Public water, food and medicines laboratories run liquid chromatographs day and night, often with one analyst for several instruments. They need an HPLC autosampler: a bench instrument that takes liquid from closed vials, one after another, and injects it into the high-pressure flow. Samples are often scarce, so everything drawn must be injected.

Laboratories buy by tender and keep instruments for ten years or more. They want ordinary vials, tubes and plugs, and wearing parts that their own staff can change from the front. It is a premium product: reliability comes before price, but cost still counts.

It works indoors, in a stack with pump and detector, near water, methanol and acetonitrile. Leaks from the module above must be taken in and passed on, and its own leaks reported. Users must be protected from sharp and moving parts. The stack's clip-on front cover is ordered separately.

The maker is an instrument firm with machining, sheet-metal and assembly shops, and regular suppliers of castings, forgings, mouldings, extrusions, rubber, glass, springs, printed parts, coatings and electronics.

| Need | Target or limit |
|---|---|
| Yearly volume | 3,000 |
| Vials | 100, 12 × 32 mm, up to 20 g |
| Injection | up to 100 µL (±1 %), steps of 0.02 µL or finer |
| Liquid pressure | 400 bar |
| Flow interrupted | 0.2 s at most |
| Handling per injection, without drawing | 30 s at most |
| Size, door shut, without front cover | 390 wide, 500 deep, 225 mm high |
| Mass with front cover | 16 kg at most |
| Supply | 100–240 V, 160 W, IEC 60320 C14 |
| Tubes | 1/16 inch, 10-32 coned ports |
| Rear sockets | two RJ45 (CAN), two D-sub 9, D-sub 15, IEEE 488 |
| Stack's drip point | 37 mm right of middle, 8 mm behind front |
| Front cover's catches | two slots 2.5 × 9 mm, 84.5 mm apart, right side |
| Safety | IEC 61010-1 |

**Design reasoning**

Positions are in mm: x from the middle, y back from the front, z up from the bench.

**1. Put the needle in the flow**

A separate syringe could fill a fixed loop at low pressure, but part of the sample would stay in the connecting tubes. I make needle, loop and metering head part of the high-pressure path, so the pump flushes out all that was drawn. The price is that every joint sees 400 bar, or 40 N/mm²:

- Plunger, 3.175 mm: 7.92 mm² × 40 = 317 N.
- Needle, sealing on at most 0.6 mm: 0.283 mm² × 40 = 11.3 N.

**2. Reach 100 vials from behind**

A single carousel ring at 14.3 mm pitch would be 100 × 14.3 / π = 455 mm across, over the width limit. A flat tray takes ten staggered columns of ten and slides out at the front left. Needle, valve and pump stand to its right.

A straight Y slide would carry the grip motor to the front row, 196 mm ahead of the main rod. I use an X slide and a swinging arm of 118 mm instead. The swing axis stays 80 mm ahead of that rod, and only a light arm reaches out. X travels 228 mm; the worst pocket lies 2 mm inside its range. Z lifts 43.7 mm, where a 32 mm vial must clear its neighbours.

**3. Size the four transport axes**

All four use NEMA 14 steppers with encoders.

| Axis | Needed | Available |
|---|---|---|
| X, 20 mm lead | under 6 N: 1.2 N to bring 1 kg to 120 mm/s in 0.1 s, the rest friction | 17 N |
| Z, 8 mm lead | about 18 N | 34 N |
| Swing, 7:1 | 0.05 N m: 80 g at 118 mm, to 240°/s in 0.1 s | 0.25 N m |
| Grip | 0.2 N vial weight | 2 N per finger |

Z needs far more than its 4.7 N weight. With the arm forward, the weight acts about 70 mm ahead of bushes only 14 mm apart, the nut pushes 15 mm behind them, and their friction (taken as 0.15) counts. The grip figure is 0.036 N m / 3 fingers / 6 mm throw. The septum's pull on the rising needle comes on top: if measurement shows that the vial slips, a stop must hold it down.

The X rods are 10 mm hardened steel on a 302 mm span: 10 N at the middle bends one by 0.06 mm. Three cranked fingers turn together round a hollow sun gear. The needle passes through it, so the gripper can hold the vial during sampling.

**4. Let a spring seal the needle**

The needle is a 1.2 mm tube with a 0.2 mm bore. Pinned at both ends over 67 mm it buckles at π²EI/L² = 43 N. Its drive gives 150 N, so the drive must not set the sealing force. The seat floats on a spring of about 3.2 N/mm, which presses with roughly 23 N: twice the 11.3 N, and about half the buckling load. A PEEK insert makes the seal.

At the seat's lower stop the spring gives 29 N. With friction in bushes 16 mm apart, the drive then needs about 78 N.

**5. Meter with a sapphire plunger**

A stroke of 12.6 mm × 7.92 mm² gives 99.8 µL. A 200-step motor straight on a 1 mm lead would give 0.040 µL a step, which is too coarse. A 14-to-42-tooth belt makes it 0.013 µL. The plunger needs 317 N plus 35 N of return spring; the drive is rated at 600 N.

**6. Switch the valve with a crank**

Disc springs press the rotor seal on its land with about 1.21 kN. On 20.9 mm² that is 58 MPa, above the liquid's 40. I expect 0.45 to 0.65 N m of drag, so a motor of 0.32 N m at speed cannot turn it directly. A 10 mm crank in a slotted lever, on axes 20 mm apart, multiplies torque by at least three: 0.96 N m. At both ends the crank stands square to the slot, so the rotor cannot push it back. Its 240° take 0.14 s at 1,700°/s.

**7. Keep liquid low and electronics high**

A polypropylene pan lies under valve and pump. Its sensor tips sit 2.4 mm below the level at which the spout spills. A funnel and hose bring in the upper module's leaks. The main board lies at the upper rear between two expanded-polypropylene foams, which also hold the fan and form its air ducts. A light barrier notices when the upper foam is lifted.

**8. Build two units that drop in**

Transport and sampling unit each have a folded 1.5 mm frame, are assembled on the bench, and are screwed to a 1 mm galvanised chassis.

**Making**

- Covers, pan, trays, guards, gears, arm and fingers: injection moulded. 3,000 a year carry the tools, and the shapes combine ribs, clips and seats.
- Chassis, frames and brackets: punched or laser-cut sheet, bent; bearing seats reamed.
- Z arm and needle arm: die-cast aluminium, seats finished afterwards.
- X slide and metering barrel: sawn aluminium extrusions, machined.
- Wetted metal: 316. Heads, union and seat are turned and milled, with polished cones; the needle is bent from drawn capillary.
- Bought: motors, lead screws, belts, bearings, supply, fan, sensors, sapphire plunger, seals, rotor seal and ceramic stator face.

**Cables**

One ribbon runs to each unit. A flat cable follows the X slide, and the Z arm's leads hang in a loop. The needle loop lies in a sleeve, coiled so that it can follow the stroke.

**Assembly**

1. Chassis, side panels, supply, button rod, leak pan.
2. Lower foam, fan, main board.
3. Sampling unit, tray base, transport.
4. Upper foam, then top plate with cover.
5. Guard with funnel, safety cover, hose, tray.

For service, once their tubes are undone, the metering head comes off forwards by two screws, the stator head by three, and the needle by its clamp. The seat's screw is driven from above; whether the fitted top leaves room for that has to be worked out.

**Check**

- 100 vials, 20 g: met; every pocket is in reach, and 3 × 2 N hold 0.2 N from a friction of 0.04 up.
- Injection: range and steps met, 99.8 µL (0.2 % short, 1 % allowed) in steps of 0.013 µL. Accuracy and repeatability are to be tested.
- 400 bar: forces are covered, also at the head's two M4 screws: 38.5 mm² × 40 = 1.54 kN, or 88 N/mm² each; tightness and seal life are to be tested.
- Flow interruption: 0.14 s at constant speed; to be tested with ramps, and because rotor drag is an estimate.
- Handling: three full X moves, six Z moves and four needle strokes take about 15 s at constant speed; to be tested with ramps.
- Size: met, 350.5 × 448 × 202 mm over door, knobs and pegs, of 390 × 500 × 225.
- Mass: met, 14.2 kg of 16 estimated with front cover.
- Supply, sockets, cover slots: met; the 24 V load is fused for 5 A, or 120 W, which is 160 W of mains even at 75 % efficiency; all six sockets are there, and the slots are 2.5 × 9 mm, 84.5 mm apart.
- Tubes: met at the ports; the thinner capillaries inside are bought with 1/16 inch sleeves on their ends.
- Drip point: met; the funnel's mouth covers it.
- IEC 61010-1: missed as yet, and to be tested. A sprung flap guards the needle, and encoders must stop a transport that meets a hand. But a hand can push the flap aside, and the needle's drive gives 150 N: before release, a door switch must cut the current of the transport and needle motors as soon as the door opens. The model doesn't have it yet: its place at the door, its lead's way to a board, and a circuit that still cuts the current when one part fails have to be worked out. Whether arm and needle then stay up without current, and whether a needle in its seat stays tight at 400 bar against the spring's 23 N, is to be tested.
- 3,000 a year: processes suit it; not costed.
- Solvents: missed as yet. Acetonitrile attacks polycarbonate and PC-ABS: safety cover, guard, door and side window need a resistant plastic, the outer covers at least a coating.
- Ten years: not shown; the cycles of belts, nuts and the flexed capillary have to be summed and run.

Weak spots that stay open:

- The seat can sink only 1 mm below its nominal height. A needle drive that overruns further can buckle the needle: the seat needs more travel, or the drive a limit of force.
- Arm, bushes, tower and deck together give about 0.9 mm under the seat's force, by estimate; a prototype must confirm it.
- No axis has a brake; Z and needle need one if they sink without current.
- The tray-code sensors get only microamperes from grey pegs; to be measured, and if that is too little, the pegs must be white.

One fault I don't accept is a module that stands askew in the stack. The rear feet are 8.4 mm in radius at the bottom and the stacking pegs 5 mm, so their middles must lie over 13.4 mm apart. At 6 mm the feet would rest on the pegs of a like module below, and stand up to 2 mm high at the back. I set them 15 mm ahead of the pegs, which leaves 1.6 mm clear.

design.py (build123d, millimetres) builds the pieces and their assembly, and ends with product, the parts list, where each made piece names the folder of its shop programs. Its other words: bodies: what moves as one, the first standing still; joins: how the copies of a body hold; joints: a tree, each at 0 in the pose drawn; stops: copies that meet at the end of a range; loops: pins that close a linkage; couples: gears, screws, belts and cables; followers: pushed along until they touch; springs: their two ends; cables: drawn only; order: each copy with the way it comes from, and how far; show: about six seconds of the product at work; along: threaded on before the wire is fixed; yearly: how many are made in a year; spec: the ratings, loads, sizes and flows of such a product; drives: what moves each axis; tools: tool points with their payload. Part 1 of 5:

FILE: design.py
import math
from functools import cache

from build123d import *


# Housing: x from the middle, y back from the top cover's front, z up from the bench
HALF, DEPTH, HEIGHT = 163, 420, 200
WALL, DRAFT, SHUT_OFF = 2.5, 1, 3  # the steeper draft is for openings at which the mould's halves shut on each other
RECESS_HALF, RECESS_DEPTH = 63, 32
RECESS_R = (RECESS_HALF**2 + RECESS_DEPTH**2) / (2 * RECESS_DEPTH)
COVER_Z, COVER_NOTCH = 185, (153, 190)
STACK_PEGS = [(x, 406) for x in (-137.5, 137.5)]
COVER_TABS = (-71.5, 71.5)
COVER_BOSSES = [(x, y) for x in (-120, 120) for y in (85, 293)]
COVER_RIBS_X, COVER_RIBS_Y = (-120, -40, 40, 120), (85, 190, 293, 380)
STRIP_X, STRIP_T = (-149, -76), 0.5
STATUS_X, STATUS_Z, STATUS_W, STATUS_H = 144.8, 193, 10.4, 3
STATUS_LED_Y = 345
PANEL_IN, PANEL_OUT, PANEL_Z = 161.3, 172.5, (11, 184.5)
PANEL_STEP = [(84, 16.5), (90, PANEL_Z[0])]
LEFT_FRONT = -9
REAR_VENT_Z = [126 + 8 * k for k in range(7)]
COMB_Z = [161 + 3.2 * k for k in range(7)]
SCOOP_Z, SCOOP_R, SCOOP_X, SCOOP_LENGTH = 100.5, 29, 164, 22
CATCHES, BREAK_OUTS, PANEL_HEEL = [(166.5, z) for z in (49.5, 134)], (23.5, 32, 161, 174), 6
RIGHT_SCREWS = [(y, z) for y in (130, 395) for z in (30, 160)]
LEFT_SCREWS = [(130, 19), (80, 173), (395, 30), (395, 160)]
WINDOW_Z, WINDOW_END, WINDOW_X, SILL_STEP = (54, 155), 190, -177.5, (8, 47)
RIVET_X, RIVETS_LOW, RIVETS_HIGH, RIVET_CLEAR = -165.5, (75, 145), (50, 128), 3.7
HINGE, HINGE_SEAT, HINGE_BORE, HINGE_LUG, KNUCKLE, DOOR_OPEN = (-174, -14.5), 2.98, 3.2, 3, 4, 125
DOOR_Z, DOOR_W, DOOR_TAIL, DOOR_FACE = (WINDOW_Z[0] + 2.8, WINDOW_Z[1] - 2.8), 164, 4, 6.5
LATCH_X, LATCH_Z, MAGNET, STRIKER = -4, sum(DOOR_Z) / 2, (6, 3), (7.5, 1, 4, 6)  # a bare magnet holds a flat-headed steel rivet with about 6 N
PAN_Z, PAN_DEPTH, PAN_SKID = (1, 15), 63.5, 0.5  # its skids stay clear of the bench
PAN_SCREWS = [(x, 75) for x in (-120, -20, 98)]
PAN_FACET, PAN_SIDE_SLOT = [(90, 7.5), (160, 13.5)], (161.6, 12)  # the floor rises toward the right rim
PAN_SLOTS, LABELS_X, LABEL_Z = (94, 137.5), [(97.5, 149.5), (-126.5, -115.5)], (3.3, 11.8)
DRIP_LIP, DRIP_LIP_Z, ARC_PANEL = [(-2.5, 21.5), (5.5, 21.5), (23, 31), (-2.5, 35)], 11.6, (20, 32.5, 11.5)
SPOUT_X, SPOUT_Z, SPOUT_TIP = 37, 9.5, 8
HOLDER, HOLDER_TOP = (80, 11), 61
LEAK_AT, LEAK_LEAD_HOLE, LEAK_LEAD_D = (56, 35), (88, 35), 10  # the hole passes the sensor's plug
LEAK_SEAT, LEAK_TIPS, LEAK_WELL, SUMP_VALLEY = 11, 5.2, 4.6, (30, 6)  # the sensor's well is the pan's lowest point, and the spout spills 2.4 above its tips
BUTTON_X, BUTTON_Z, BUTTON_W, BUTTON_H, BUTTON_TRAVEL = -138.5, 6.3, 20, 7, 3
SWITCH_Y, SWITCH_Z = 296, 20

# Chassis and back
SHEET, FRAME_SHEET, PLATE_SHEET = 1, 1.5, 2
CLINCH = 4.2  # hole for self-clinching nuts and standoffs, M2.5 and M3
FLOOR, CEILING, INSIDE = 10, 183, 160
FLOOR_FRONT, RIGHT_WALL_FRONT, LEFT_WALL_FRONT, LID_FRONT = 64.5, 46, 198, 36.5
REAR = DEPTH - SHEET
FEET = [(x, 391) for x in (-137.5, 137.5)]  # just ahead of the pegs of a like module below
FRONT_FEET = [(x, 75) for x in (-150.5, 150.5)]  # under the steel floor, next to its walls
VENT_L, VENT_W, VENT_PITCH, VENT_FIRST = 15, 3.5, (17.5, 5.9), (111, 62.5)
SUPPLY_SCREWS = [(21, 39), (-119, 39)]
VENTS = [(VENT_FIRST[0] - VENT_PITCH[0] * i, VENT_FIRST[1] - VENT_PITCH[1] * k) for i in range(6) for k in range(9) if not (i == 5 and k in (3, 4))]
INLET, INLET_SIZE = (-137.5, 32), (23, 31)
SAFETY_PIVOT, LOCK_HOLE = (-151, 75), (149.5, 69)
SLOT_X, SLOT_Z, SLOT_SCREWS, SLOT_LIP = (-72, 80), (162, 189.5), [(-66, 177.5), (74, 177.5)], (-62, 70, 6)
SLOT_SHEET = 1.2  # the slot's cover is stiff enough to be tumbled
LID_SCREWS = [(-145, 165), (145, 165)]
LID_FLANK, LID_SLIDE, TONGUE = INSIDE - 0.1, 5, (33.5, 178)  # the top plate slides back, with an ear under each wall's tongue
BELT_WINDOW = (212, 272, 32, 158)  # room for the X belt and its pulleys in the left wall
EARTH = (-100, 295)
SOCKET_Z = 149
UPRIGHT_VENT, UPRIGHT_VENTS = (13, 3), [(x, SOCKET_Z) for x in (64, 59.5, -21, -25.5)] + [(-121, 21.5)]
REMOTE_X, SERIAL_X, SUB15_X, CAN_X, BUS_X, DIP_X = 83, 40, 121, (13, -7), -55.5, -129
SUPPLY_X, SUPPLY_FRONT, SUPPLY_TOP, SUPPLY_DUCT = (-152, 30), 308, 68, (328, 364)  # the duct leads from the supply's side to the fan
FOAM_HALF, FOAM_FRONT = 157, 304
FAN, FAN_SIZE, FAN_T = (79, 372, 56), 80, 25
BOARD_HALF, BOARD_Y, BOARD_Z, BOARD_T = 149, (310, 418.5), 141, 1.6
BOARD_POSTS = [(x, y) for x in (-110, -45, 28, 125) for y in (334, 385) if (x, y) != (125, 385)]
MAIN_PLUGS = {"lamp": (-110, -42), "transport": (-45, -42), "supply": (15, -42), "sampling": (100, -42), "fan": (50, 11)}  # from the board's middle
FOAM_EYE = (-135, 15)  # the fork light barrier that sees the upper foam, from the board's middle
FORK_SIZE, FORK_HEIGHT, FORK_GAP, FORK_FLOOR = (6, 17.7), 10, 8, 2.5
FOAM_TONGUE, FORK_CLEAR = (10, 5.5), 1.5  # the foam's tongue cuts the beam, and stays clear of the fork's floor
AIR_WINDOW, CAN_PEG_PITCH, CAN_PEG_ROW = (62, 108, 3, 17), 11.43, 49.6
LAMP, LAMP_LENGTH = (-80, 62), 120

# Tray for 12 x 32 vials
TRAY_X, TRAY_FRONT_X, TRAY_Y, TRAY_Z = (-160, -11), (-163, -10), (-13, 180), (26, 51)
TRAY_HEM, TRAY_STEP, TRAY_LIP, NOTCH, NOTCH_R, TRAY_GATE = 18.5, 48.5, 67.5, (-86, 17.5), 20, 33
POCKET_D, POCKET_DEPTH, POCKET_FIRST, POCKET_PITCH = 12.4, 14, (-149.8, 10.5), (14.3, 17)
POCKETS = [(POCKET_FIRST[0] + POCKET_PITCH[0] * i, POCKET_FIRST[1] + POCKET_PITCH[1] * (k + i % 2 / 2)) for i in range(10) for k in range(10)]
TRAY_NOSE, RAIL_FLARE = (3, 6), (1.2, 3, 10)  # lead-ins: the tray's rear corners; the mouths of left and right rail, and their length
TRAY_BASE_SCREWS = [(x, 120) for x in (-128, -43)]
DETENT, DETENT_SEAT, DETENT_BORE, DETENT_SLOT = (170, 40), -9.4, 5.92, 5.1  # ball plunger in the right rail
CODE_BOARD, CODE_BOARD_SIZE, CODE_HOLES = (-85.5, 166), (110, 20), [(-50, 0), (50, 0)]
CODE_EYES, TRAY_CODE, CODE_PLUG = [(x, 168) for x, y in POCKETS[20:80:10]], (0, 2, 3), (34, -6.5)  # six sensors, three of which this tray's pegs cover

# Transport: places as parked
THETA_X, THETA_Y, ARM_LENGTH, ARM_ANGLE = 24, 126, 118, 120
X_RANGE, Z_RANGE, THETA_RANGE, GRIP_RANGE = (-165, 63), (-30.5, 13.2), (0, 265), (0, 150)  # every pocket lies 2 or more inside the X range
GANTRY_X, GANTRY_Y, GANTRY_TOP, GANTRY_LIP = (-149, 153), (188, 281), 182, 69.5
GANTRY_SCREWS = [(x, y) for x in (-100, 130) for y in (248, 270)]
END_PLATE_SCREWS = [(143, z) for z in (40, 160)]
GANTRY_TAB, GANTRY_LAP = 18, 0.1  # a tab ties the front of each end wall to the channel, so that the rods do not hang on the back's fold
GANTRY_RIVET, LIP_SCREW = (203, 26), (END_PLATE_SCREWS[0][0], 26)  # the motor's wall is riveted to the floor's tab, and the end plate's tab is screwed to the lip
RIVET_D, RIVET_GRIP = 4, 2 * FRAME_SHEET + GANTRY_LAP
X_RODS, X_ROD_D, X_SPINDLE = [(206, 46), (233, 173)], 10, (225, 46)
X_MOTOR = (261.5, 145.4)
X_HOME, X_LEAD_HOLE = (94.5, 46), (-101, 152)  # the slide covers the sensor from the parked place to its right end; its dyed anodising reflects infrared
RIBBON_X, RIBBON_Z, RIBBON_WINDOW = MAIN_PLUGS["sampling"][0], 30, (58, 8)
LINK_BOARD, LINK_BOARD_SIZE, LINK_HOLES = (-35, 260), (96, 36), [(-43, 0), (28, 0)]
LINK_PLUGS = {"ribbon": (-10, 11), "carriage": (43, 0), "x motor": (-26, -10), "x home": (2, -10)}
SLIDE_BOARD, SLIDE_BOARD_SIZE, SLIDE_HOLES, SLIDE_PORT, SLIDE_PORT_D = (19, 110), (50, 36), [(-20.5, -3), (20.5, -3)], (53, 112), 14
SLIDE_PLUGS = {"link": (0, -12.5), "z motor": (-15.5, 13), "theta motor": (0, 13), "grip motor": (15.5, 13), "z home": (-7, 3), "theta home": (7, 3)}
SLIDE_U, SLIDE_FRONT, SLIDE_WEB, SLIDE_LEDGE, SLIDE_ROOF = (-7, 63), 190.5, (226, 230), (82.5, 88.5), (159, 165)
Z_RODS, Z_ROD_D, Z_SPINDLE, Z_MOTOR, Z_HOME = [(0, 197), (20, 197)], 8, (10, 212), (45.4, 207), (10, 143)
Z_ARM_TOP, Z_ARM_T, Z_ARM_HALF, Z_ARM_BOSS, HUB_LENGTH = 143, 5, 18, 24, 16
MODULE, THETA_TEETH, PINION_TEETH, SUN_TEETH, BACKLASH = 0.5, 70, 20, 18, 0.06
THETA_BACKLASH = 0.025  # with the pinion's and the bushes' play, 0.5 each way at the head; every target is approached from one side
PINION_V = MODULE * (THETA_TEETH + PINION_TEETH) / 2
THETA_MOTOR_V, THETA_HOME, THETA_FLAG, GEAR_WEB = PINION_V + 20.5, (-15.4, -5), 15, 1.5  # the flag meets the sensor 32 degrees from the parked place
ARM_Z, ARM_T, ARM_FLOOR, LID_T = 108, 11.5, 2, 2
ARM_ROOT_R, ARM_HEAD_R, ARM_HALF = 15.5, 16.3, 12
ARM_TOP = ARM_Z + ARM_T + LID_T
ARM_FILLET = 0.5  # inside, between floor and wall: the planets' teeth just clear it
ARM_SCREWS = [(x, 0) for x in (20, 60, 100)]
HUB_SCREW_R, HUB_SCREW_ANGLES, HUB_SLIDE, HUB_ACCESS = 9, (60, 180, 300), 0.8, 5.5  # the closed arm slides on the hub to set the grip belt; a driver reaches the screws through its floor
PLANET_R, PLANET_ANGLES, FINGER_THROW, FINGER_LENGTH = MODULE * SUN_TEETH, (0, 120, 240), 6, 25
STEM, STEM_SHIFT, FINGER_TIP, CAP_D, CAP_LENGTH = (3.6, 2.8), 0.3, 1.8, 3.9, 6.5  # the stem lies outward, so that the soft cap stands 1 proud toward the vial
GRIP_STOP, SUN_JOURNAL, SUN_BORE, JOURNAL_PLAY = (4.5, 3.2), 5.6, 3.7, 0.1
FINGER_JOURNALS, PLANET_PRESS = (3.2, 2.06), 0.08  # in floor and lid; the planet is pressed on the finger's flat, and has no play on it
BELT_PITCH, BELT_T, SMALL, LARGE, LARGEST = 2, 0.8, 14, 28, 42  # 2 mm GT belts and their pulleys' teeth
X_LEAD, Z_LEAD, NEEDLE_LEAD, PLUNGER_LEAD = 20, 8, 8, 1
F685, NUT_D, NUT_NOSE = 10.99, 12, 12  # seats of the spindles' bearings, and the M12 x 1 noses of their nuts
PULLEY_WEB, PULLEY_HUB, PULLEY_TOP = 1.8, 6, 7.6
Z_MOTOR_PLAY = 0.8  # sets the Z belt
NEMA14, NEMA14_HOLES, NEMA17, NEMA17_HOLES, PILOT = 35, 26, 42, 31, 22  # NEMA 14 and NEMA 17 faces

# Sampling unit
UNIT_X, UNIT_Y, SHELF, SHELF_END = (-1, 154), (64, 186), 85, 112
UNIT_SCREWS = [(8, 85), (8, 150), (147, 158)]
UNIT_BOARD, UNIT_BOARD_SIZE, UNIT_HOLES = (72, 169.5), (130, 31), [(-60, 0), (60, 0)]
UNIT_PLUGS = {"ribbon": (RIBBON_X - UNIT_BOARD[0], 9), "tray code": (-40, 9), "bypass": (-50, -9), "mainpass": (-42, -9), "valve motor": (-28, -9), "flap": (-16, -9), "needle down": (-6, -9), "needle up": (4, -9),
              "leak": (14, -9), "needle motor": (26, -9), "metering home": (38, -9), "metering motor": (50, -9)}
TOWER_X, TOWER_Y, TOWER_Z, MOTOR_DECK = (33, 90), 55, (55.5, 174.5), 162
TOWER_SCREWS, TOWER_DOWELS, BRACKET_SCREWS, BRACKET_Z = [(73, 74), (99, 76), (84, 99)], [(81, 75), (99, 98)], [(91, 64.7), (100, 64.7)], 57
DOWEL_SLOT = (4.5, 3.1)  # the first dowel locates the tower; the second clocks it, in a slot of the frame that points at the first
DOWEL_LINE = math.degrees(math.atan2(TOWER_DOWELS[1][1] - TOWER_DOWELS[0][1], TOWER_DOWELS[1][0] - TOWER_DOWELS[0][0]))
STAY_X, STAY_SCREW, STAY_ACCESS = (62.5, 75.5), (67, 72), 6  # a tab of the frame is screwed under the needle bracket, so that the tower cannot lean under the seat's force
SHIELD_SCREW, SHIELD_HOLE, TOWER_HOLE, TOWER_SINK, TOWER_PLUG, PLUG_D = (38.5, 86), (44, 86), (38.5, 60), (4, 5.5), (54, 86), 7.5
NEEDLE, NEEDLE_TIP, NEEDLE_KNEE, NEEDLE_D, NEEDLE_BEND, NEEDLE_LIFT = (10, 42), 50, 117, 1.2, 2.5, 61
UNION_ANGLE, UNION_LENGTH, UNION_GAP, SPANNER = 45, 19, 2.5, 6.35  # union, seat and fittings take a 1/4 inch spanner
UNION_WAY = (math.cos(math.radians(UNION_ANGLE)), 0, -math.sin(math.radians(UNION_ANGLE)))
UNION_AT = (NEEDLE[0] + NEEDLE_BEND * (1 - UNION_WAY[2]) + UNION_GAP * UNION_WAY[0], NEEDLE[1], NEEDLE_KNEE + NEEDLE_BEND * UNION_WAY[0] + UNION_GAP * UNION_WAY[2])
CLAMP_AT, CLAMP_HOLES = tuple(a + 9 * w for a, w in zip(UNION_AT, UNION_WAY)), (-6.3, 6.3)
NEEDLE_ROD, NEEDLE_ROD_D, NEEDLE_SPINDLE, NEEDLE_MOTOR = (40, 69), 8, (56.7, 77), (118, 85)
ROD_HOLE, ROD_THREAD = 3.2, 8  # each end of the needle rod is screwed tight with the arm run up to it
NEEDLE_BORE, NEEDLE_POINT = 0.2, [(0.4, 0), (0.6, 0.1), (NEEDLE_D, 3.1)]  # it seals between 0.4 and 0.6, where 400 bar push with 11.3 N at most, and buckles at 43 to 88 N
CARRIAGE_Z, NEEDLE_FLAG, NEEDLE_HOMES = (74, 100), 91, [(68.5, 92), (77, 151.5)]  # the upper sensor stands upright; each sees the flag in the last 1 of the stroke only
SEAT_DECK, SEAT_TOP, SEAT_SCREW, VIAL_REST = 43.5, 52, (17, 55.5), 54
SEAT_LENGTH, SEAT_FLANGE, SEAT_SHANK, SEAT_FLOAT, SEAT_PILOT, SEAT_FLOOR = 17.5, (10.2, 1.5), 7.5, (-1, 1.5), 13, (41, 42.5)
SEAT_SPRING_D, SEAT_SPRING_WIRE, SEAT_SPRING_FREE = 10.2, 1, 16  # 21 N at the clip and 29 at the lower stop; 23 on the seated needle, after arm, bushes, tower and deck have given 0.9
FLAP_AXIS, FLAP_OFFSET, FLAP_T, FLAP_SWING = (4.1, 68.5), 4.1, 0.5, 65  # the hinge lies behind the way of the gripper's head
FLAP_Y, FLAP_Z, FLAP_EAR, FLAP_POST = (33, 80.5), (55.5, 119), 3.5, (4, 40)  # it reaches above the raised needle's tip
FLAP_WIRE, FLAP_COIL_R, FLAP_COILS, FLAP_PITCH, FLAP_LEG, FLAP_PRELOAD = 0.5, 2.7, 10, 0.6, 11, 60  # 4 N mm shut and 8 open
FLAP_WALL, FLAP_SENSOR, FLAP_BRACKET_SCREW = FLAP_AXIS[1] + 4, (22.5, 61.5), (6.5, 57)
GUARD_X, GUARD_Y, GUARD_Z, GUARD_SHELF, GUARD_BEVEL = (-8, 44), (-8, 31), (47, 181), 159, 1.4
GUARD_POST, GUARD_SCREWS = (0.5, 169), [(-2, 176), (40.5, 164.8)]  # the second lies under the funnel, where a screwdriver reaches it
SHIELD, SHIELD_R, SHIELD_Z, SHIELD_WALL = (11, 21.5), 10.5, (49.4, 134), 2.4
SHIELD_PEGS, SHIELD_PEG = [(SHIELD[0] + side * 7.1, 15.5) for side in (-1, 1)], (2.2, 2)  # stand in the guard's foot
GUARD_FOOT_SCREWS, GUARD_FOOT_Z, DECK_FRONT = [(SHIELD[0] + side * 4, 22) for side in (-1, 1)], (46.7, 49.6), 16.5  # the guard's foot is screwed to two standoffs on the seat's deck
FUNNEL, FUNNEL_R, FUNNEL_OUTLET, FUNNEL_PEG = (33.5, 9.5, 167.5), 12.3, 3.5, 3
LOOP_D, LOOP_TIES, FITTING_TOP = 3.2, [((75.5, 28, 135), 150), ((147, 28, 82.5), -40)], 7.6  # the ties' places, and their angles round the coil
HOSE_D, HOSE_BORE, HOSE_PITCH = 10.6, 7.2, 2.6
HOSE_WAY = [(57, 167), (69, 157), (80.5, 142.5), (88, 124.5), (90.5, 107), (88, 89), (83.2, 74)]
PUMP, HEAD_Y, HEAD_NOSE, HEAD_FLANGE, HEAD_D, FLANGE_D, FLANGE_FLATS = (118, 104), 42, 15, 8, 31, 52, 32
HEAD_SCREWS, HEAD_DOWEL, OUTLET_Y, INLET_Y = [(-21.5, 0), (21.5, 0)], (16, 11.5), 47.5, 60
ADAPTER_Y, ADAPTER_T, BARREL_LENGTH, BARREL_HALF, BARREL_BORE, BARREL_HOLES = HEAD_Y + HEAD_NOSE + HEAD_FLANGE, 10, 75, 13, 15.99, 19
BARREL_Y = ADAPTER_Y + ADAPTER_T
BARREL_END = BARREL_Y + BARREL_LENGTH
BARREL_FEET, PUMP_HOME, FLANGE_SEAT = (82, 102), (7.5, 96), (18.2, 1)
WEEP, WEEP_D, WEEP_Y = (-5, -5), 2, 60  # what passes the plunger's seal drips into the leak pan here
PLUNGER_D, STROKE, PLUNGER_TIP, PLUNGER_FOOT = 3.175, 12.6, 46.8, 92  # 100 microlitres
HEAD_PILOT, GUIDE_RING = (18, 2.5), (9, 3)  # the head's spigot holds the seal, and centres it on the guide ring
SPRING_SEAT, SPRING_D, SPRING_WIRE, SPRING_FREE = 72.5, 10, 1.1, 42.5  # 16 N at the end of the suction stroke
PUSHER_Y, PUSHER_LENGTH, PUSHER_PIN, PUSHER_THREAD = 96, 28, 105, NUT_NOSE + 1.6
PUMP_MOTOR_DROP, PUMP_BELT_GAP = 54.3, 5
VALVE, VALVE_D, VALVE_BORE, STATOR_Y, RING_T, VALVE_END = (42, 39), 32, 18, 50.5, 7.5, 88
BOLT_R, BOLT_ANGLES, DOWEL_ANGLE, MOUNT_ANGLES = 12.3, (30, 150, 270), 90, (90, 180, 270)
PORT_R, PORT_TILT, PORT_RUN, PORT_ANGLES = 2, 30, 11.9, {1: 60, 2: 120, 3: 180, 4: 240, 5: 300, 6: 0}
PORT_THREAD, PORT_PITCH, PORT_DEPTH, PORT_CORE, PORT_PILOT, PORT_CONE = 4.83, 0.794, 3.6, (4.05, 5), (1.65, 9.5), 40  # 10-32 UNF coned port for 1/16 inch tube
NEEDLE_TAIL = UNION_GAP + UNION_LENGTH - PORT_PILOT[1]  # the needle ends flush with the port's floor, where the loop's tube butts on it
PORT_THROAT = PORT_CORE[1] + (PORT_CORE[0] - PORT_PILOT[0]) / 2 / math.tan(math.radians(PORT_CONE / 2))
ROTOR_D, ROTOR_Y, PIN_R, PIN_ANGLES, GROOVE_ANGLES = 15.5, (53.5, 57), 5.2, (120, 255, 345), (90, 210, 330)
ROTOR_LAND, SHAFT_HEAD, DISC_STACK, THRUST_T = (5.6, 0.3), 6, 8, 5  # the stack's 1.2 kN give 58 MPa on the rotor's land and 52 on the stator face's
VALVE_SWING, CRANK_R, LEVER_Y, LEVER_T, SLIDER_D = 60, 10, 91, 4, 7  # three to one at the least: 0.96 N m, where the rotor drags with 0.45 to 0.65
CRANK = (VALVE[0] + CRANK_R / math.sin(math.radians(VALVE_SWING / 2)), VALVE[1])
VALVE_MOTOR_Y, VALVE_MOTOR_LENGTH, VALVE_FEET, VALVE_MOTOR_FEET = 110, 40, [(63, 80), (73, 80)], [(33, 99.5), (85, 99.5)]
END_SWITCH, END_SWITCH_HOLES = (18, 12.4), (-3.25, 3.25)

LEAD_IN = 0.4
UNC4 = 2.84  # 4-40 UNC, the thread of D-sub jack screws
PITCH = {2: 0.4, 2.5: 0.45, UNC4: 0.635, 3: 0.5, 4: 0.7, PORT_THREAD: PORT_PITCH, NUT_D: 1}
WAYS = {"+X": (1, 0, 0), "-X": (-1, 0, 0), "+Y": (0, 1, 0), "-Y": (0, -1, 0), "+Z": (0, 0, 1), "-Z": (0, 0, -1)}


# ---------------------------------------------------------------- sketches and features

def place(at, way="+Z", turn=0):
    """A location at a point, with its z axis along a way, turned about it."""
    z = Vector(WAYS.get(way, way)).normalized()
    x = Vector(0, 1, 0) if abs(z.X) > 0.99 else Vector(1, 0, 0) - z * z.X
    return Plane(Vector(at), x_dir=x, z_dir=z).location * Rot(0, 0, turn)


def polar(r, angle, about=(0, 0)):
    return about[0] + r * math.cos(math.radians(angle)), about[1] + r * math.sin(math.radians(angle))


def square(side, about=(0, 0)):
    return [(about[0] + a * side / 2, about[1] + b * side / 2) for a in (-1, 1) for b in (-1, 1)]


def shifted(points, by):
    return [(u + by[0], v + by[1]) for u, v in points]


def rect(u0, u1, v0, v1, r=0):
    with BuildSketch() as s:
        with Locations(((u0 + u1) / 2, (v0 + v1) / 2)):
            RectangleRounded(abs(u1 - u0), abs(v1 - v0), r) if r else Rectangle(abs(u1 - u0), abs(v1 - v0))
    return s.sketch


def rects(w, h, centres, r=0):
    with BuildSketch() as s:
        with Locations(*centres):
            RectangleRounded(w, h, r) if r else Rectangle(w, h)
    return s.sketch


def discs(d, centres=((0, 0),)):
    with BuildSketch() as s:
        with Locations(*centres):
            Circle(d / 2)
    return s.sketch


def slots(length, width, centres, angle=0):
    with BuildSketch() as s:
        with Locations(*centres):
            SlotOverall(length, width, rotation=angle)
    return s.sketch


def outline(*corners):
    """A polygon; a corner (u, v, r) is rounded."""
    points = [c[:2] for c in corners]
    area = sum(a[0] * b[1] - a[1] * b[0] for a, b in zip(points, points[1:] + points[:1]))
    with BuildSketch() as s:
        Polygon(*(points if area > 0 else points[::-1]), align=None)
        for u, v, r in (c for c in corners if len(c) > 2):
            fillet(s.vertices().sort_by_distance((u, v, 0))[0], r)
    return s.sketch


def pad(sketch, axis, start, end, draft=0, mode=Mode.ADD):
    """Extrudes a sketch of (y, z), (x, z) or (x, y) along X, Y or Z; with draft it narrows on its way."""
    plane = {"X": Plane.YZ.offset(start), "Y": Plane.XZ.offset(-start), "Z": Plane.XY.offset(start)}[axis]
    way = Vector(WAYS[("+" if end > start else "-") + axis])
    if not draft:
        return extrude(plane * sketch, amount=abs(end - start), dir=way, mode=mode)
    prisms = [Solid.extrude(face, way * abs(end - start)) for face in (plane * sketch).faces()]
    sides = lambda prism: [f for f in prism.faces() if abs(f.normal_at().dot(way)) < 1e-6]
    return add([prism.draft(sides(prism), Plane(plane.origin, z_dir=way), draft) for prism in prisms], mode=mode)


def pocket(sketch, axis, start, end, draft=0):
    return pad(sketch, axis, start, end, draft, Mode.SUBTRACT)


def turned(*profile, at=Location(), mode=Mode.ADD):
    """Revolves a closed profile of (diameter, z) about the z axis of a location."""
    section = Plane.XZ * outline(*[(p[0] / 2, *p[1:]) for p in profile])
    add(Solid.revolve(section.face(), 360, Axis.Z).moved(at), mode=mode)


def drilled(at, way, d, depth):
    """A blind hole that ends in the drill's point."""
    turned((0, -1), (d, -1), (d, depth), (0, depth + 0.3 * d), at=place(at, way), mode=Mode.SUBTRACT)


def tapped(at, way, d, depth):
    """A blind thread, drilled three pitches deeper."""
    turned((0, -1), (d, -1), (d, depth), (0, depth), at=place(at, way), mode=Mode.SUBTRACT)
    drilled(at, way, round(d - PITCH[d], 1), depth + 3 * PITCH[d])


def seat(at, way, d, depth):
    """A reamed or bored seat with its lead-in."""
    turned((0, 0), (d + 2 * LEAD_IN, 0), (d, LEAD_IN), (d, depth), (0, depth), at=place(at, way), mode=Mode.SUBTRACT)


def port(at, way, passage, depth):
    """A 10-32 coned port: thread, ferrule cone, flat-bottomed seat for 1/16 inch tube, passage."""
    turned((0, -1), (PORT_THREAD, -1), (PORT_THREAD, PORT_DEPTH), (PORT_CORE[0], PORT_DEPTH), PORT_CORE, (PORT_PILOT[0], PORT_THROAT), PORT_PILOT, (0, PORT_PILOT[1]), at=place(at, way), mode=Mode.SUBTRACT)
    drilled(at, way, passage, depth)


def fold(axis, start, end, corner, legs, t):
    """A square bend of inside radius t along an axis; corner is the sharp outer corner, legs the ways its two walls run."""
    centre = (corner[0] + 2 * t * legs[0], corner[1] + 2 * t * legs[1])
    with BuildSketch() as s:
        with Locations(centre):
            Circle(2 * t)
            Circle(t, mode=Mode.SUBTRACT)
        add(rect(corner[0] - legs[0], centre[0], corner[1] - legs[1], centre[1]), mode=Mode.INTERSECT)
    pad(s.sketch, axis, start, end)


def gear(teeth, backlash=BACKLASH):
    """Involute spur gear, 20 degrees, with a tooth on +x."""
    r = MODULE * teeth / 2
    base, tip, root = r * math.cos(math.radians(20)), r + MODULE, r - 1.25 * MODULE
    involute = lambda at: math.tan(a := math.acos(min(base / at, 1))) - a
    half = lambda at: math.degrees((math.pi * MODULE / 2 - backlash) / (2 * r) + involute(r) - involute(at))
    flank = (max(base, root), r, tip)
    edges = []
    for k in range(teeth):
        mid, step = 360 * k / teeth, 360 / teeth
        up, down = [polar(at, mid - half(at)) for at in flank], [polar(at, mid + half(at)) for at in flank[::-1]]
        gap = [down[-1], *([polar(root, mid + half(base)), polar(root, mid + step - half(base))] if base > root else []), polar(flank[0], mid + step - half(flank[0]))]
        edges += [Edge.make_three_point_arc(*up), Edge.make_line(up[-1], down[0]), Edge.make_three_point_arc(*down)]
        edges += [Edge.make_line(a, b) for a, b in zip(gap, gap[1:])]
    return Sketch([Face(Wire(edges))])


def meshing(teeth, driver_teeth, driver_turn, direction):
    """The turn at which a gear lying in that direction from its driver has a gap for the driver's tooth."""
    return direction + 180 + 180 / teeth + (direction - driver_turn) * driver_teeth / teeth


def pulley_d(teeth):
    return teeth * BELT_PITCH / math.pi - 0.51


def pulley(teeth):
    with BuildSketch() as s:
        Circle(pulley_d(teeth) / 2)
        with PolarLocations(pulley_d(teeth) / 2 - 0.2, teeth):
            Circle(0.55, mode=Mode.SUBTRACT)
    return s.sketch


def flatted(d, flat=0.5):
    """A D section with its flat toward +x."""
    with BuildSketch() as s:
        Circle(d / 2)
        add(rect(d / 2 - flat, d, -d, d), mode=Mode.SUBTRACT)
    return s.sketch


def hexagon(across):
    with BuildSketch() as s:
        RegularPolygon(across / 2, 6, major_radius=False)
    return s.sketch


def hull(a, ra, b, rb):
    """Two circles and the tangents between them."""
    way = math.degrees(math.atan2(b[1] - a[1], b[0] - a[0]))
    lean = math.degrees(math.acos((ra - rb) / math.dist(a, b)))
    first, second = [polar(ra, way + t, a) for t in (lean, 180, -lean)], [polar(rb, way + t, b) for t in (-lean, 0, lean)]
    return Sketch([Face(Wire([Edge.make_three_point_arc(*first), Edge.make_line(first[-1], second[0]), Edge.make_three_point_arc(*second), Edge.make_line(second[-1], first[0])]))])


# ---------------------------------------------------------------- covers

def plan(inset, back, x0=-PANEL_OUT, x1=PANEL_OUT):
    """The module's outline from above, with the recess in its front."""
    with BuildSketch() as s:
        add(rect(-HALF + inset, HALF - inset, inset, back - inset, max(2.5 - inset, 1)))
        add(discs(2 * (RECESS_R + inset), [(0, RECESS_DEPTH - RECESS_R)]), mode=Mode.SUBTRACT)
        add(rect(x0, x1, -1, back + 1), mode=Mode.INTERSECT)
    return s.sketch


def cover_hollow():
    """The top cover's inside from above, with all its corners rounded."""
    with BuildSketch() as s:
        add(rect(WALL - HALF, HALF - WALL, WALL, DEPTH - WALL))
        add(discs(2 * (RECESS_R + WALL), [(0, RECESS_DEPTH - RECESS_R)]), mode=Mode.SUBTRACT)
        fillet(s.vertices(), 2)
    return s.sketch


def cover_notch(back):
    """Where the top cover's back makes way for the chassis' back wall."""
    return rect(-COVER_NOTCH[0], COVER_NOTCH[0], DEPTH - 4, back)


@cache
def make_top_cover():
    roof = HEIGHT - WALL
    with BuildPart() as p:
        pad(plan(0, DEPTH), "Z", COVER_Z, HEIGHT, DRAFT)
        fillet(p.edges().group_by(Axis.Z)[-1], 1.2)
        pocket(cover_hollow(), "Z", COVER_Z, roof, DRAFT)
        fillet(p.edges().filter_by_position(Axis.Z, roof - 0.1, roof + 0.1), WALL / 2)
        with BuildSketch(mode=Mode.PRIVATE) as step:
            add(plan(1.2, 100, -INSIDE, INSIDE))
            add(cover_hollow(), mode=Mode.SUBTRACT)
            add(rect(-HALF, HALF, 0, 50), mode=Mode.INTERSECT)
        pad(step.sketch, "Z", COVER_Z, COVER_Z - 3)
        pad(rects(8, 1.3, [(x, 1.85) for x in COVER_TABS]), "Z", COVER_Z - 3, COVER_Z - 5, 2)  # catches for the front cover
        pocket(rect(STRIP_X[0] - 0.7, STRIP_X[1] + 0.7, -5, STRIP_T + 0.3), "Z", HEIGHT + 1, COVER_Z, DRAFT)
        pocket(cover_notch(DEPTH + 4), "Z", COVER_Z, COVER_NOTCH[1], SHUT_OFF)
        pocket(rects(STATUS_W - 0.06, STATUS_H, [(STATUS_X, STATUS_Z)]), "Y", -1, 4)
        pad(discs(10, STACK_PEGS), "Z", HEIGHT, HEIGHT + 2, 20)
        pad(rects(1.5, COVER_RIBS_Y[-1] - COVER_RIBS_Y[0], [(x, (COVER_RIBS_Y[0] + COVER_RIBS_Y[-1]) / 2) for x in COVER_RIBS_X]), "Z", roof, roof - 6, DRAFT)
        pad(rects(250, 1.5, [(0, y) for y in COVER_RIBS_Y]), "Z", roof, roof - 6, DRAFT)
        pad(discs(6.5, COVER_BOSSES), "Z", roof, CEILING + SHEET, DRAFT)
        pocket(discs(2.4, COVER_BOSSES), "Z", CEILING + SHEET, roof - 0.5, 0.5)
    return p.part


@cache
def make_name_strip():
    with BuildPart() as p:
        pad(rect(0, STRIP_X[1] - STRIP_X[0], 0, 13.6, 0.6), "Z", 0, STRIP_T)
    return p.part


@cache
def make_light_pipe():
    """Carries the status lamp's light from the main board to the top cover's front."""
    with BuildPart() as p:
        pad(rect(-STATUS_W / 2, STATUS_W / 2, 0.3, STATUS_LED_Y + 2), "Z", -STATUS_H / 2, STATUS_H / 2)
        pad(rects(STATUS_W, 4, [(0, STATUS_LED_Y)]), "Z", -STATUS_H / 2, BOARD_Z + 6 - STATUS_Z, DRAFT)
        chamfer(p.edges().filter_by(Axis.X).group_by(Axis.Z)[-1].sort_by(Axis.Y)[-1], 2.5)  # mirror face
    return p.part


def panel_outline(side, inset=0):
    """A side panel from the side. With an inset it is the hollow, which runs out at the open front ends."""
    low, high, back = PANEL_Z[0] + inset, PANEL_Z[1] - inset, DEPTH - inset
    front, nose = (0 if side > 0 else LEFT_FRONT), PANEL_STEP[0][1] + inset
    rear = [(PANEL_STEP[0][0] + inset / 2, nose), (PANEL_STEP[1][0] + inset / 2, low), (back, low), (back, high), (front - inset, high)]
    if side > 0:
        return outline((front - inset, nose), *rear)
    sill, head, post = WINDOW_Z[0] - inset, WINDOW_Z[1] + inset, WINDOW_END + inset
    step = (SILL_STEP[0] + inset, SILL_STEP[1] - inset)
    return outline((front + inset, nose), *rear, (front - inset, head), (post, head), (post, sill), (step[0], sill), step, (front + inset, step[1]))


def rear_vents(side):
    return rects(5.6, 5.6, [(side * 166, z) for z in REAR_VENT_Z]) + discs(5.5, [(side * 166, 20)])


def heel(side, inset):
    """What the rounding takes off a side panel's lower edge."""
    centre = (side * (PANEL_OUT - PANEL_HEEL + 0.1), PANEL_Z[0] + PANEL_HEEL - 0.1)
    with BuildPart() as p:
        pad(rect(centre[0], side * (PANEL_OUT + 1), 0, centre[1]) - discs(2 * (PANEL_HEEL - inset), [centre]), "Y", PANEL_STEP[0][0], DEPTH + 1)
    return p.part


def panel(side, screws):
    """The shell that both side panels start from."""
    rim, skin = side * PANEL_IN, side * (PANEL_OUT - WALL)
    with BuildPart() as p:
        pad(panel_outline(side), "X", rim, side * PANEL_OUT, DRAFT)
        face = p.edges().group_by(Axis.X)[-1 if side > 0 else 0]
        fillet([e for e in face if e.center().Y > 5 and e.center().Z > PANEL_Z[0] + 1 and not (e.center().Y < WINDOW_END + 1 and SILL_STEP[1] - 1 < e.center().Z < WINDOW_Z[1] + 1)], 2.4)
        with BuildPart(mode=Mode.PRIVATE) as hollow:
            pad(panel_outline(side, WALL), "X", rim, skin, DRAFT)
            fillet(hollow.edges().group_by(Axis.X)[-1 if side > 0 else 0], WALL / 2)
            add(heel(side, WALL), mode=Mode.SUBTRACT)
        add([hollow.part, heel(side, 0)], mode=Mode.SUBTRACT)
        pad(rects(1.5, PANEL_Z[1] - PANEL_Z[0] - 3, [(y, sum(PANEL_Z) / 2) for y in (215, 275, 335)]), "X", skin, rim + side, DRAFT)  # ribs
        pad(discs(6.5, screws), "X", skin, side * (INSIDE + SHEET), DRAFT)
        pocket(discs(2.4, screws), "X", side * (INSIDE + SHEET), skin + side * 0.4, 0.5)
        pocket(rear_vents(side), "Y", DEPTH + 0.2, DEPTH - WALL - 0.3)
    return p.part


SCOOP_AT = place((SCOOP_X + SCOOP_R, 0, SCOOP_Z), "+Y")


def scoop(grow, length):
    """The finger scoop at the right panel's front, by which the front cover is taken off."""
    with BuildPart() as p:
        turned((0, -5), (2 * (SCOOP_R + grow), -5), (2 * (SCOOP_R + grow), length - 1.5), (2 * (SCOOP_R + grow - 1.5), length), (0, length + 0.8), at=SCOOP_AT)
    return p.part


@cache
def make_right_panel():
    skin, d, r = PANEL_OUT - WALL, 2 * (SCOOP_R + WALL), WALL / 2
    with BuildPart() as p:
        add(panel(1, RIGHT_SCREWS))
        pad(rect(10, 12.4, 26, 159), "X", skin, 159.5, DRAFT)  # seat of the front cover
        fillet(p.edges(Select.LAST).filter_by(Axis.Z).group_by(Axis.X)[-1], r)
        pad(rects(12, 2, [(6.4, 26), (6.4, 159)]), "X", skin, 159.5, DRAFT)
        with BuildPart(mode=Mode.PRIVATE) as catch:  # for the front cover
            pad(slots(36, 18, [(171, 168)]), "Y", 13, 17)
            pad(rect(14, 16.2, 150, 190), "X", skin, 150, 0.6, Mode.INTERSECT)
        add(catch.part)
        with BuildPart(mode=Mode.PRIVATE) as bowl:
            add(scoop(WALL, SCOOP_LENGTH + WALL))
            turned((0, 7), (d, 7), (d, 10.2, r), (d + 4 * r, 10.2), (d + 4 * r, 12.2), (d, 12.2, r), (d, 15), (0, 15), at=SCOOP_AT)  # blends into the seat
            pad(rect(0.2, 40, 60, 140), "X", skin + 0.3, 150, -DRAFT, Mode.INTERSECT)
        add(bowl.part)
        with BuildPart(mode=Mode.PRIVATE) as cheek:
            pad(discs(2 * 41, [(SCOOP_X + SCOOP_R, SCOOP_Z)]), "Y", 9, 14)
            pad(rect(10.1, 12.3, 60, 140), "X", 163, 150, 0.6, Mode.INTERSECT)
        add(cheek.part)
        fillet(p.edges().sort_by_distance((skin, SCOOP_LENGTH + WALL, SCOOP_Z))[0], r)
        add(scoop(0, SCOOP_LENGTH), mode=Mode.SUBTRACT)
        pocket(rects(2.5, 9, CATCHES), "Y", 9.8, 12.6)
        pad(rect(10, 12.2, 175, PANEL_Z[1] - 1.3), "X", skin, 156, DRAFT)  # stop of the front cover
        pocket(rects(16, 0.8, [(0, z) for z in BREAK_OUTS]), "X", PANEL_OUT + 1, skin)  # slits of the tabs that break out for capillaries
    return p.part


def tray_room():
    """Where the left panel makes way for the tray's front."""
    return rect(LEFT_FRONT - 5, 3, 10, SILL_STEP[1] + 5)


@cache
def left_panel_moulding():
    skin = WALL - PANEL_OUT
    with BuildPart() as p:
        add(panel(-1, LEFT_SCREWS))
        pocket(tray_room(), "X", -PANEL_IN + 0.1, RIVET_X, 3)
        pad(rect(0, 2.4, WINDOW_Z[1] + 1, PANEL_Z[1] - 3), "X", skin, -157.5, DRAFT)
        pad(rects(9, 1.3, [(LEFT_FRONT + 5.5, z) for z in COMB_Z]), "X", skin, -162, DRAFT)  # comb that holds capillaries
    return p.part


@cache
def make_left_panel():
    with BuildPart() as p:
        add(left_panel_moulding())
        pocket(discs(3, [(RIVET_X, y) for y in RIVETS_LOW]), "Z", WINDOW_Z[0] + 1, WINDOW_Z[0] - 4)
        pocket(discs(3, [(RIVET_X, y) for y in RIVETS_HIGH]), "Z", WINDOW_Z[1] - 1, WINDOW_Z[1] + 4)
    return p.part


WINDOW_FRONT = HINGE[1] + DOOR_TAIL * math.sin(math.radians(DOOR_OPEN)) - DOOR_FACE * math.cos(math.radians(DOOR_OPEN))


@cache
def side_window_moulding():
    """Bulges out, so that the gripper's head has room over the first column of pockets."""
    low, high, t = WINDOW_Z[0] + 0.1, WINDOW_Z[1] - 0.1, 2.2
    with BuildPart() as p:
        pad(rect(HINGE[1] - 4, WINDOW_END - 0.2, low, high), "X", -PANEL_IN - 0.2, WINDOW_X, 0.6)
        pad(rect(HINGE[1] - 4, LEFT_FRONT - 0.6, low - HINGE_LUG, high + HINGE_LUG), "X", -PANEL_IN - 0.2, WINDOW_X, 0.6)
        with BuildPart(mode=Mode.PRIVATE) as hollow:
            pad(rect(WINDOW_FRONT + t, WINDOW_END - 0.2 - t, low + t, high - t), "X", -PANEL_IN, WINDOW_X + t, 0.6)
            fillet(hollow.edges().group_by(Axis.X)[0], t / 2)
        add(hollow.part, mode=Mode.SUBTRACT)
        pocket(rect(HINGE[1] - 6, WINDOW_FRONT + 4, low + t, high - t), "X", -PANEL_IN, WINDOW_X + 6, 0.6)
        pocket(rect(HINGE[1] - 6, WINDOW_FRONT, low + t + 0.2, high - t - 0.2), "X", WINDOW_X - 0.1, WINDOW_X + 6.1, 0.6)
        pocket(rect(HINGE[1] - 6, 2, low - HINGE_LUG - 1, high + HINGE_LUG + 1), "X", -PANEL_IN, -166, SHUT_OFF)
        pocket(discs(RIVET_CLEAR, [(RIVET_X, y) for y in RIVETS_LOW]), "Z", low - 1, low + 4)
        pocket(discs(RIVET_CLEAR, [(RIVET_X, y) for y in RIVETS_HIGH]), "Z", high + 1, high - 4)
    return p.part


@cache
def make_side_window():
    """The seats of the hinge pins are reamed."""
    with BuildPart() as p:
        add(side_window_moulding())
        pocket(discs(HINGE_SEAT, [HINGE]), "Z", WINDOW_Z[0] - HINGE_LUG, WINDOW_Z[1] + HINGE_LUG)
    return p.part


STRIKER_SEAT = GUARD_Y[0] - HINGE[1] - STRIKER[1]


@cache
def make_door():
    """Drawn shut, with the hinge axis as z."""
    high, t = DOOR_Z[1] - DOOR_Z[0], 2
    latch = (LATCH_X - HINGE[0], LATCH_Z - DOOR_Z[0])
    with BuildPart() as p:
        pad(rect(-DOOR_TAIL, DOOR_W, 0, high), "Y", -DOOR_FACE, t - DOOR_FACE)
        pad(discs(64, [(DOOR_W + 10 - 32, latch[1])]) & rect(DOOR_W - 1, DOOR_W + 11, 0, high), "Y", -DOOR_FACE, t - DOOR_FACE)  # handle
        pad(rect(-3, DOOR_W, 0, high) - rect(-5, DOOR_W - t, t, high - t), "Y", t - DOOR_FACE, -1.5, DRAFT)
        for z in (0, high - KNUCKLE):
            with BuildPart(mode=Mode.PRIVATE) as knuckle:
                pad(hull((0, 0), 3.3, (0, -DOOR_FACE), 3.5), "Z", z - 1, z + KNUCKLE + 1)
                pad(rect(-5, 5, z, z + KNUCKLE), "Y", t - DOOR_FACE, 4, 0.6, Mode.INTERSECT)
            add(knuckle.part)
        pad(discs(STRIKER[0], [latch]), "Y", t - DOOR_FACE, STRIKER_SEAT, DRAFT)
        pocket(discs(STRIKER[2] + 0.2, [latch]), "Y", STRIKER_SEAT, -3, 0.5)
        pocket(discs(HINGE_BORE), "Z", -1, KNUCKLE + 0.1)
        pocket(discs(HINGE_BORE), "Z", high + 1, high - KNUCKLE - 0.1)
    return p.part

def basin(sketch, floor, up, side=None):
    """What a mould half takes out of the pan above, or below, a floor line of (y, z); a side line of (x, z) adds a facet."""
    with BuildPart() as ground:
        pad(outline((-5, floor[0][1]), *floor, (70, floor[-1][1]), (70, -5), (-5, -5)), "X", -170, 170)
        if side:
            pad(outline(*side, (side[-1][0], -5), (side[0][0], -5)), "Y", -5, 70)
    with BuildPart() as p:
        pad(sketch, "Z", 15 if up else 0.5, 2 if up else 28, DRAFT)
        if up:
            pad(sketch, "Z", 15, 40, -DRAFT)
        add(ground.part, mode=Mode.SUBTRACT if up else Mode.INTERSECT)
    return p.part


def button_way():
    """The notch by which the pan slides over the power button."""
    return rects(BUTTON_W + 2, 5, [(BUTTON_X, PAN_DEPTH - 1.5)])


def drip_lip():
    """Reaches into the recess under the needle station; its top falls toward the pan."""
    (front, back), top = (DRIP_LIP[0][1], DRIP_LIP[-1][1]), PAN_Z[1]
    with BuildPart() as p:
        pad(outline(*DRIP_LIP), "Z", DRIP_LIP_Z - 1, top + 1, DRAFT)
        pad(outline((front - 1, DRIP_LIP_Z + 0.4), (back, DRIP_LIP_Z), (back, top + 0.1), (front - 1, top + 0.5)), "X", -10, 30, mode=Mode.INTERSECT)
    return p.part


@cache
def make_leak_pan():
    low, top = PAN_Z
    sump, slope = [(4, 7.2), SUMP_VALLEY, (47, 7.2, 6), (62, 20)], [(4, 8), (45, 14, 10), (62, 27)]
    under_sump, under_slope = [(4.8, 5), (SUMP_VALLEY[0], SUMP_VALLEY[1] - 2.2), (47.8, 5, 8), (58, 13.7)], [(4.8, 5.8), (45.8, 11.8, 12), (58, 21.1)]
    with BuildPart() as p:
        pad(plan(0, PAN_DEPTH), "Z", low, top - 2, DRAFT)
        pad(plan(1.5, PAN_DEPTH + 1.2) & rect(-HALF, HALF, 0, PAN_DEPTH - 0.25), "Z", top - 2, top)
        for x0, x1, bank in ((0, 69, 21), (66, 159.5, 28)):
            with BuildPart(mode=Mode.PRIVATE) as rear:
                pad(rect(x0, x1, 40, PAN_DEPTH - 0.25), "Z", top, bank, DRAFT)
                pad(outline((43, top), (60, bank + 0.5), (66, bank + 0.5), (66, top)), "X", x0 - 1, x1 + 1, mode=Mode.INTERSECT)
            add(rear.part)
        add(basin(plan(3.6, PAN_DEPTH + 1.2, 2.4, 68), sump, True), mode=Mode.SUBTRACT)
        add(basin(plan(3.6, PAN_DEPTH + 1.2, 67, 157), slope, True, PAN_FACET), mode=Mode.SUBTRACT)
        pad(rects(15.4, 15.4, [HOLDER], 1.5), "Z", 8, HOLDER_TOP, 0.5)  # holder of the leak hose
        pad(rects(6, 2, [(HOLDER[0] - 10, HOLDER[1] + 3)]), "Z", 6, 39, 0.5)
        pad(rects(18, 8, [LEAK_AT], 1), "Z", SUMP_VALLEY[1] - 0.5, 14, DRAFT)
        pocket(rects(12, 12, [HOLDER], 1) + rects(12, 6, [(HOLDER[0] - 4, HOLDER[1] - 6)]), "Z", HOLDER_TOP + 0.1, top + 0.2, 0.5)
        pocket(rects(11.1, 11.1, [HOLDER], 0.6) + rects(6, 4.4, [(HOLDER[0] - 6.5, HOLDER[1] - 5.7)]), "Z", top + 0.3, 10, 0.5)
        pocket(plan(WALL, PAN_DEPTH, -HALF, 0.2), "Z", low - 0.5, top - WALL, DRAFT)
        add(basin(plan(WALL, PAN_DEPTH, 2.2, 70.4), under_sump, False), mode=Mode.SUBTRACT)
        add(basin(plan(WALL, PAN_DEPTH, 69.6, 157.4), under_slope, False, shifted(PAN_FACET, (0, -2.2))), mode=Mode.SUBTRACT)
        pad(rects(14, 12, [(LEAK_AT[0], LEAK_AT[1] - 2.5)], 2), "Z", LEAK_WELL + 0.6, LEAK_WELL - 1.8, DRAFT)
        pocket(rects(14, 4, [LEAK_AT]), "Z", 14.1, LEAK_SEAT)
        pocket(rects(11, 3, [LEAK_AT]) + rects(3, 7, [(LEAK_AT[0], LEAK_AT[1] - 3)]), "Z", 14.1, LEAK_WELL, DRAFT)
        pocket(plan(WALL, PAN_DEPTH, 156), "Z", low - 0.5, 5.5, DRAFT)
        pocket(rect(159.2, HALF - WALL - 0.1, 4, PAN_DEPTH - 4), "Z", 5, top - WALL - 0.5, DRAFT)
        for x, y in PAN_SCREWS:
            pad(rect(x - 1.2, x + 1.2, PAN_DEPTH - 1.5, y), "Z", low, FLOOR - SHEET, DRAFT)
        pad(discs(7, PAN_SCREWS), "Z", low, FLOOR - SHEET, DRAFT)
        pocket(discs(2.4, PAN_SCREWS), "Z", FLOOR - SHEET, low, 0.5)
        pad(rects(20, 1.8, [(x, 1.3) for x, y in FEET]), "Z", low, PAN_SKID)
        turned((0, 0), (6.2, 0), (6.4, 3), (7.6, 3.6), (7.9, 17.5), (0, 17.5), at=place((SPOUT_X, SPOUT_TIP, SPOUT_Z), "+Y"))  # no neck behind its collar
        pocket(discs(4.4, [(SPOUT_X, SPOUT_Z)]), "Y", SPOUT_TIP, SPOUT_TIP + 20.5, DRAFT)
        pocket(rects(BUTTON_W + 0.5, BUTTON_H + 0.5, [(BUTTON_X, BUTTON_Z)]), "Y", -0.1, WALL + 0.3)
        pocket(button_way(), "Z", low - 0.1, BUTTON_Z + BUTTON_H / 2 + 0.5, SHUT_OFF)
        for label in LABELS_X:
            pocket(rect(*label, *LABEL_Z), "Y", -1, 0.5)
        with BuildPart(mode=Mode.PRIVATE) as recess:  # in the arc, beside the spout
            pad(discs(2 * (RECESS_R + 0.8), [(0, RECESS_DEPTH - RECESS_R)]), "Z", low - 1, ARC_PANEL[2], -DRAFT)
            pad(rect(*ARC_PANEL[:2], 0, PAN_DEPTH), "Z", low - 1, top, mode=Mode.INTERSECT)
        add(recess.part, mode=Mode.SUBTRACT)
        add(drip_lip())
        pad(rect(HOLDER[0] - 14, HOLDER[0], 1.7, 3.4), "Z", top - 0.1, top + 2, DRAFT)  # keeps the hose's outflow in the pan
        pocket(rects(8, 1, [(x, 1.4) for x in PAN_SLOTS]) + rects(1, 8, [PAN_SIDE_SLOT]), "Z", top + 1, top - 1)
    return p.part


@cache
def make_power_button():
    """Its front is y = 0."""
    with BuildPart() as p:
        pad(rects(BUTTON_W, BUTTON_H, [(0, 0)], 0.6), "Y", 10, 0, 0.6)
        pocket(rects(4.6, BUTTON_H - 3, [(-5.9, 0), (5.9, 0)]), "Y", 10, 2, DRAFT)
        pocket(discs(3.1), "Y", 10, 3)
        pocket(rects(4.4, 1.7, [(-1, -1)]), "Y", 0, 0.8)
    return p.part


ROD_FRONT, ROD_BEND, ROD_TOP = -2, 5, SWITCH_Z + 6


@cache
def make_push_rod():
    """Runs under the floor from the button to the supply's switch."""
    with BuildPart() as p:
        with BuildLine(Plane.YZ) as path:
            FilletPolyline((ROD_FRONT, 0), (SWITCH_Y, 0), (SWITCH_Y, ROD_TOP - BUTTON_Z), radius=ROD_BEND)
        with BuildSketch(Plane.XZ.offset(-ROD_FRONT)):
            Circle(1.5)
        sweep(path=path.line)
    return p.part


def detent_slot():
    return rect(TRAY_X[1] - 2.9, TRAY_X[1] + 2, DETENT[0] - DETENT_SLOT / 2, DETENT[0] + DETENT_SLOT / 2)


def apron_hollow():
    """The inside of the tray's front, from above; a short wall closes it where the front is wider than the tray."""
    left, right, front = TRAY_FRONT_X[0] + 1.8, TRAY_FRONT_X[1] - 1.8, TRAY_Y[0] + 2
    return outline((left, front), (right, front), (right, 1.5), (TRAY_X[0] + 2, 1.5), (TRAY_X[0] + 2, -2.8), (left, -2.8))


def under_tray():
    """The room under the tray, behind its front."""
    return rect(TRAY_X[0] - 40, TRAY_X[1] + 40, -1.3, TRAY_Y[1] + 40)


def tray_plan(inset):
    (x0, x1), back, (side, run) = TRAY_X, TRAY_Y[1], TRAY_NOSE
    with BuildSketch() as s:
        add(outline((x0, -1), (x1, -1), (x1, back - run, 3), (x1 - side, back, 2), (x0 + side, back, 2), (x0, back - run, 3)))
        if inset:
            offset(amount=-inset)
        fillet(s.vertices().group_by(Axis.Y)[0], 0.5 if inset else 1.5)
    return s.sketch


@cache
def make_tray():
    (x0, x1), (front, back), (low, deck) = TRAY_X, TRAY_Y, TRAY_Z
    floor = deck - POCKET_DEPTH
    with BuildPart() as p:
        pad(tray_plan(0), "Z", deck, low, -DRAFT)
        pocket(tray_plan(1.3), "Z", low, deck - 2, DRAFT)
        pocket(rect(x0 + 9, x1 - 9, back - 3, back + 2), "Z", low, TRAY_GATE, SHUT_OFF)  # passes over the code sensors
        pocket(detent_slot(), "Z", low, DETENT[1] + 3, SHUT_OFF)
        pad(rect(TRAY_FRONT_X[0] + 1.2, TRAY_FRONT_X[1], -1.6, 1.2), "Z", TRAY_HEM, TRAY_LIP, 0.6)
        with BuildPart(mode=Mode.PRIVATE) as apron:
            pad(rect(*TRAY_FRONT_X, front, -0.5), "Z", TRAY_HEM, TRAY_STEP, 0.6)
            chamfer(apron.edges().filter_by(Axis.X).group_by(Axis.Z)[-1].sort_by(Axis.Y)[0], 1)
        add(apron.part)
        pocket(apron_hollow(), "Z", TRAY_HEM, TRAY_STEP - 2, 0.6)
        pocket(under_tray(), "Z", TRAY_HEM, low, SHUT_OFF)
        pocket(discs(2 * NOTCH_R, [NOTCH]), "Y", front - 1, front + 4)
        pad(discs(POCKET_D + 2.3, POCKETS), "Z", deck - 2, floor - 1.5, DRAFT)
        pad(discs(4, [CODE_EYES[k] for k in TRAY_CODE]), "Z", floor - 1.5, 30.5, DRAFT)  # code pegs
        with BuildPart(mode=Mode.PRIVATE) as well:
            turned((0, floor), (POCKET_D - 0.4, floor), (POCKET_D, deck - 1.2), (POCKET_D + 1.8, deck), (0, deck))
        with Locations(*POCKETS):
            add(well.part, mode=Mode.SUBTRACT)
    return p.part


CODE_BOSS, GUARD_FOOT = 9.5, 28


@cache
def tray_base_moulding():
    x0, x1, front, back, deck = TRAY_X[0] - 2.8, -3, 3, 186, TRAY_Z[0]
    stop = TRAY_Y[1] + (TRAY_Z[1] - 30) * math.tan(math.radians(DRAFT))
    with BuildPart() as p:
        pad(rect(x0, x1, front, back), "Z", deck - WALL, deck)
        for outer, inner, flare, top in ((x0, TRAY_X[0] - 0.7, -RAIL_FLARE[0], 34), (x1, TRAY_X[1] + 0.8, RAIL_FLARE[1], GUARD_Z[0] - 0.3)):
            pad(outline((outer, front), (inner + flare, front), (inner, front + RAIL_FLARE[2]), (inner, back), (outer, back)), "Z", deck, top, DRAFT)
        pocket(rect(TRAY_X[1] + 2.7, x1 - 1.9, front + RAIL_FLARE[2] - 2, back - 2), "Z", deck - WALL, GUARD_Z[0] - 2.3, 0.6)
        pad(rect(TRAY_X[1] + 2, x1 - 1.2, DETENT[0] - 5, DETENT[0] + 5), "Z", GUARD_Z[0] - 2, DETENT[1] - 5, DRAFT)
        pocket(rect(TRAY_X[1] - 1, DETENT_SEAT + 0.12, DETENT[0] - 4, DETENT[0] + 4), "Z", GUARD_Z[0], DETENT[1] - 4, DRAFT)
        pad(rect(TRAY_X[1] + 2, x1 - 1, GUARD_FOOT, GUARD_FOOT + 3), "Z", GUARD_Z[0] - 0.3, GUARD_Z[0] + 2.6, DRAFT)  # backs the guard's foot against the door
        pad(rect(x0 + 1, TRAY_X[1] + 2, stop + 0.1, stop + 2.3), "Z", deck, 30, DRAFT)  # the tray's stop
        pad(rect(-155, -66, front + 1.5, front + 3.5) + rect(-155, -14, 36, 38), "Z", deck - WALL, PAN_Z[1], DRAFT)  # ribs on the pan
        pad(rect(TRAY_X[1] + 1.2, x1, front, front + 2), "Z", deck - WALL, PAN_Z[1], DRAFT)
        pad(rects(141, 2, [(-84.5, y) for y in (90, 150, 182)]), "Z", deck - WALL, FLOOR, DRAFT)  # ribs on the floor
        pad(discs(12, TRAY_BASE_SCREWS), "Z", deck - WALL, FLOOR, DRAFT)
        pocket(discs(8, TRAY_BASE_SCREWS), "Z", deck, FLOOR + 2, DRAFT)
        pocket(discs(3.4, TRAY_BASE_SCREWS), "Z", FLOOR, FLOOR + 2)
        pad(discs(6, shifted(CODE_HOLES, CODE_BOARD)), "Z", deck - WALL, deck - CODE_BOSS, DRAFT)
        pocket(discs(2.4, shifted(CODE_HOLES, CODE_BOARD)), "Z", deck, deck - CODE_BOSS, 0.5)
        pocket(rects(16, 8, [(CODE_BOARD[0] + CODE_PLUG[0], CODE_BOARD[1] - 20)], 1), "Z", deck, deck - WALL)  # way for the sensors' lead
    return p.part


@cache
def make_tray_base():
    """The seat of the ball plunger is reamed."""
    with BuildPart() as p:
        add(tray_base_moulding())
        pocket(discs(DETENT_BORE, [DETENT]), "X", DETENT_SEAT - 1, 0)
    return p.part


def behind_post():
    """The window in the guard's upright, through which the post's back is moulded."""
    return rect(GUARD_X[0] - 30, GUARD_POST[0] + 1.8, GUARD_Z[0] - 5, GUARD_POST[1] + 2.4)
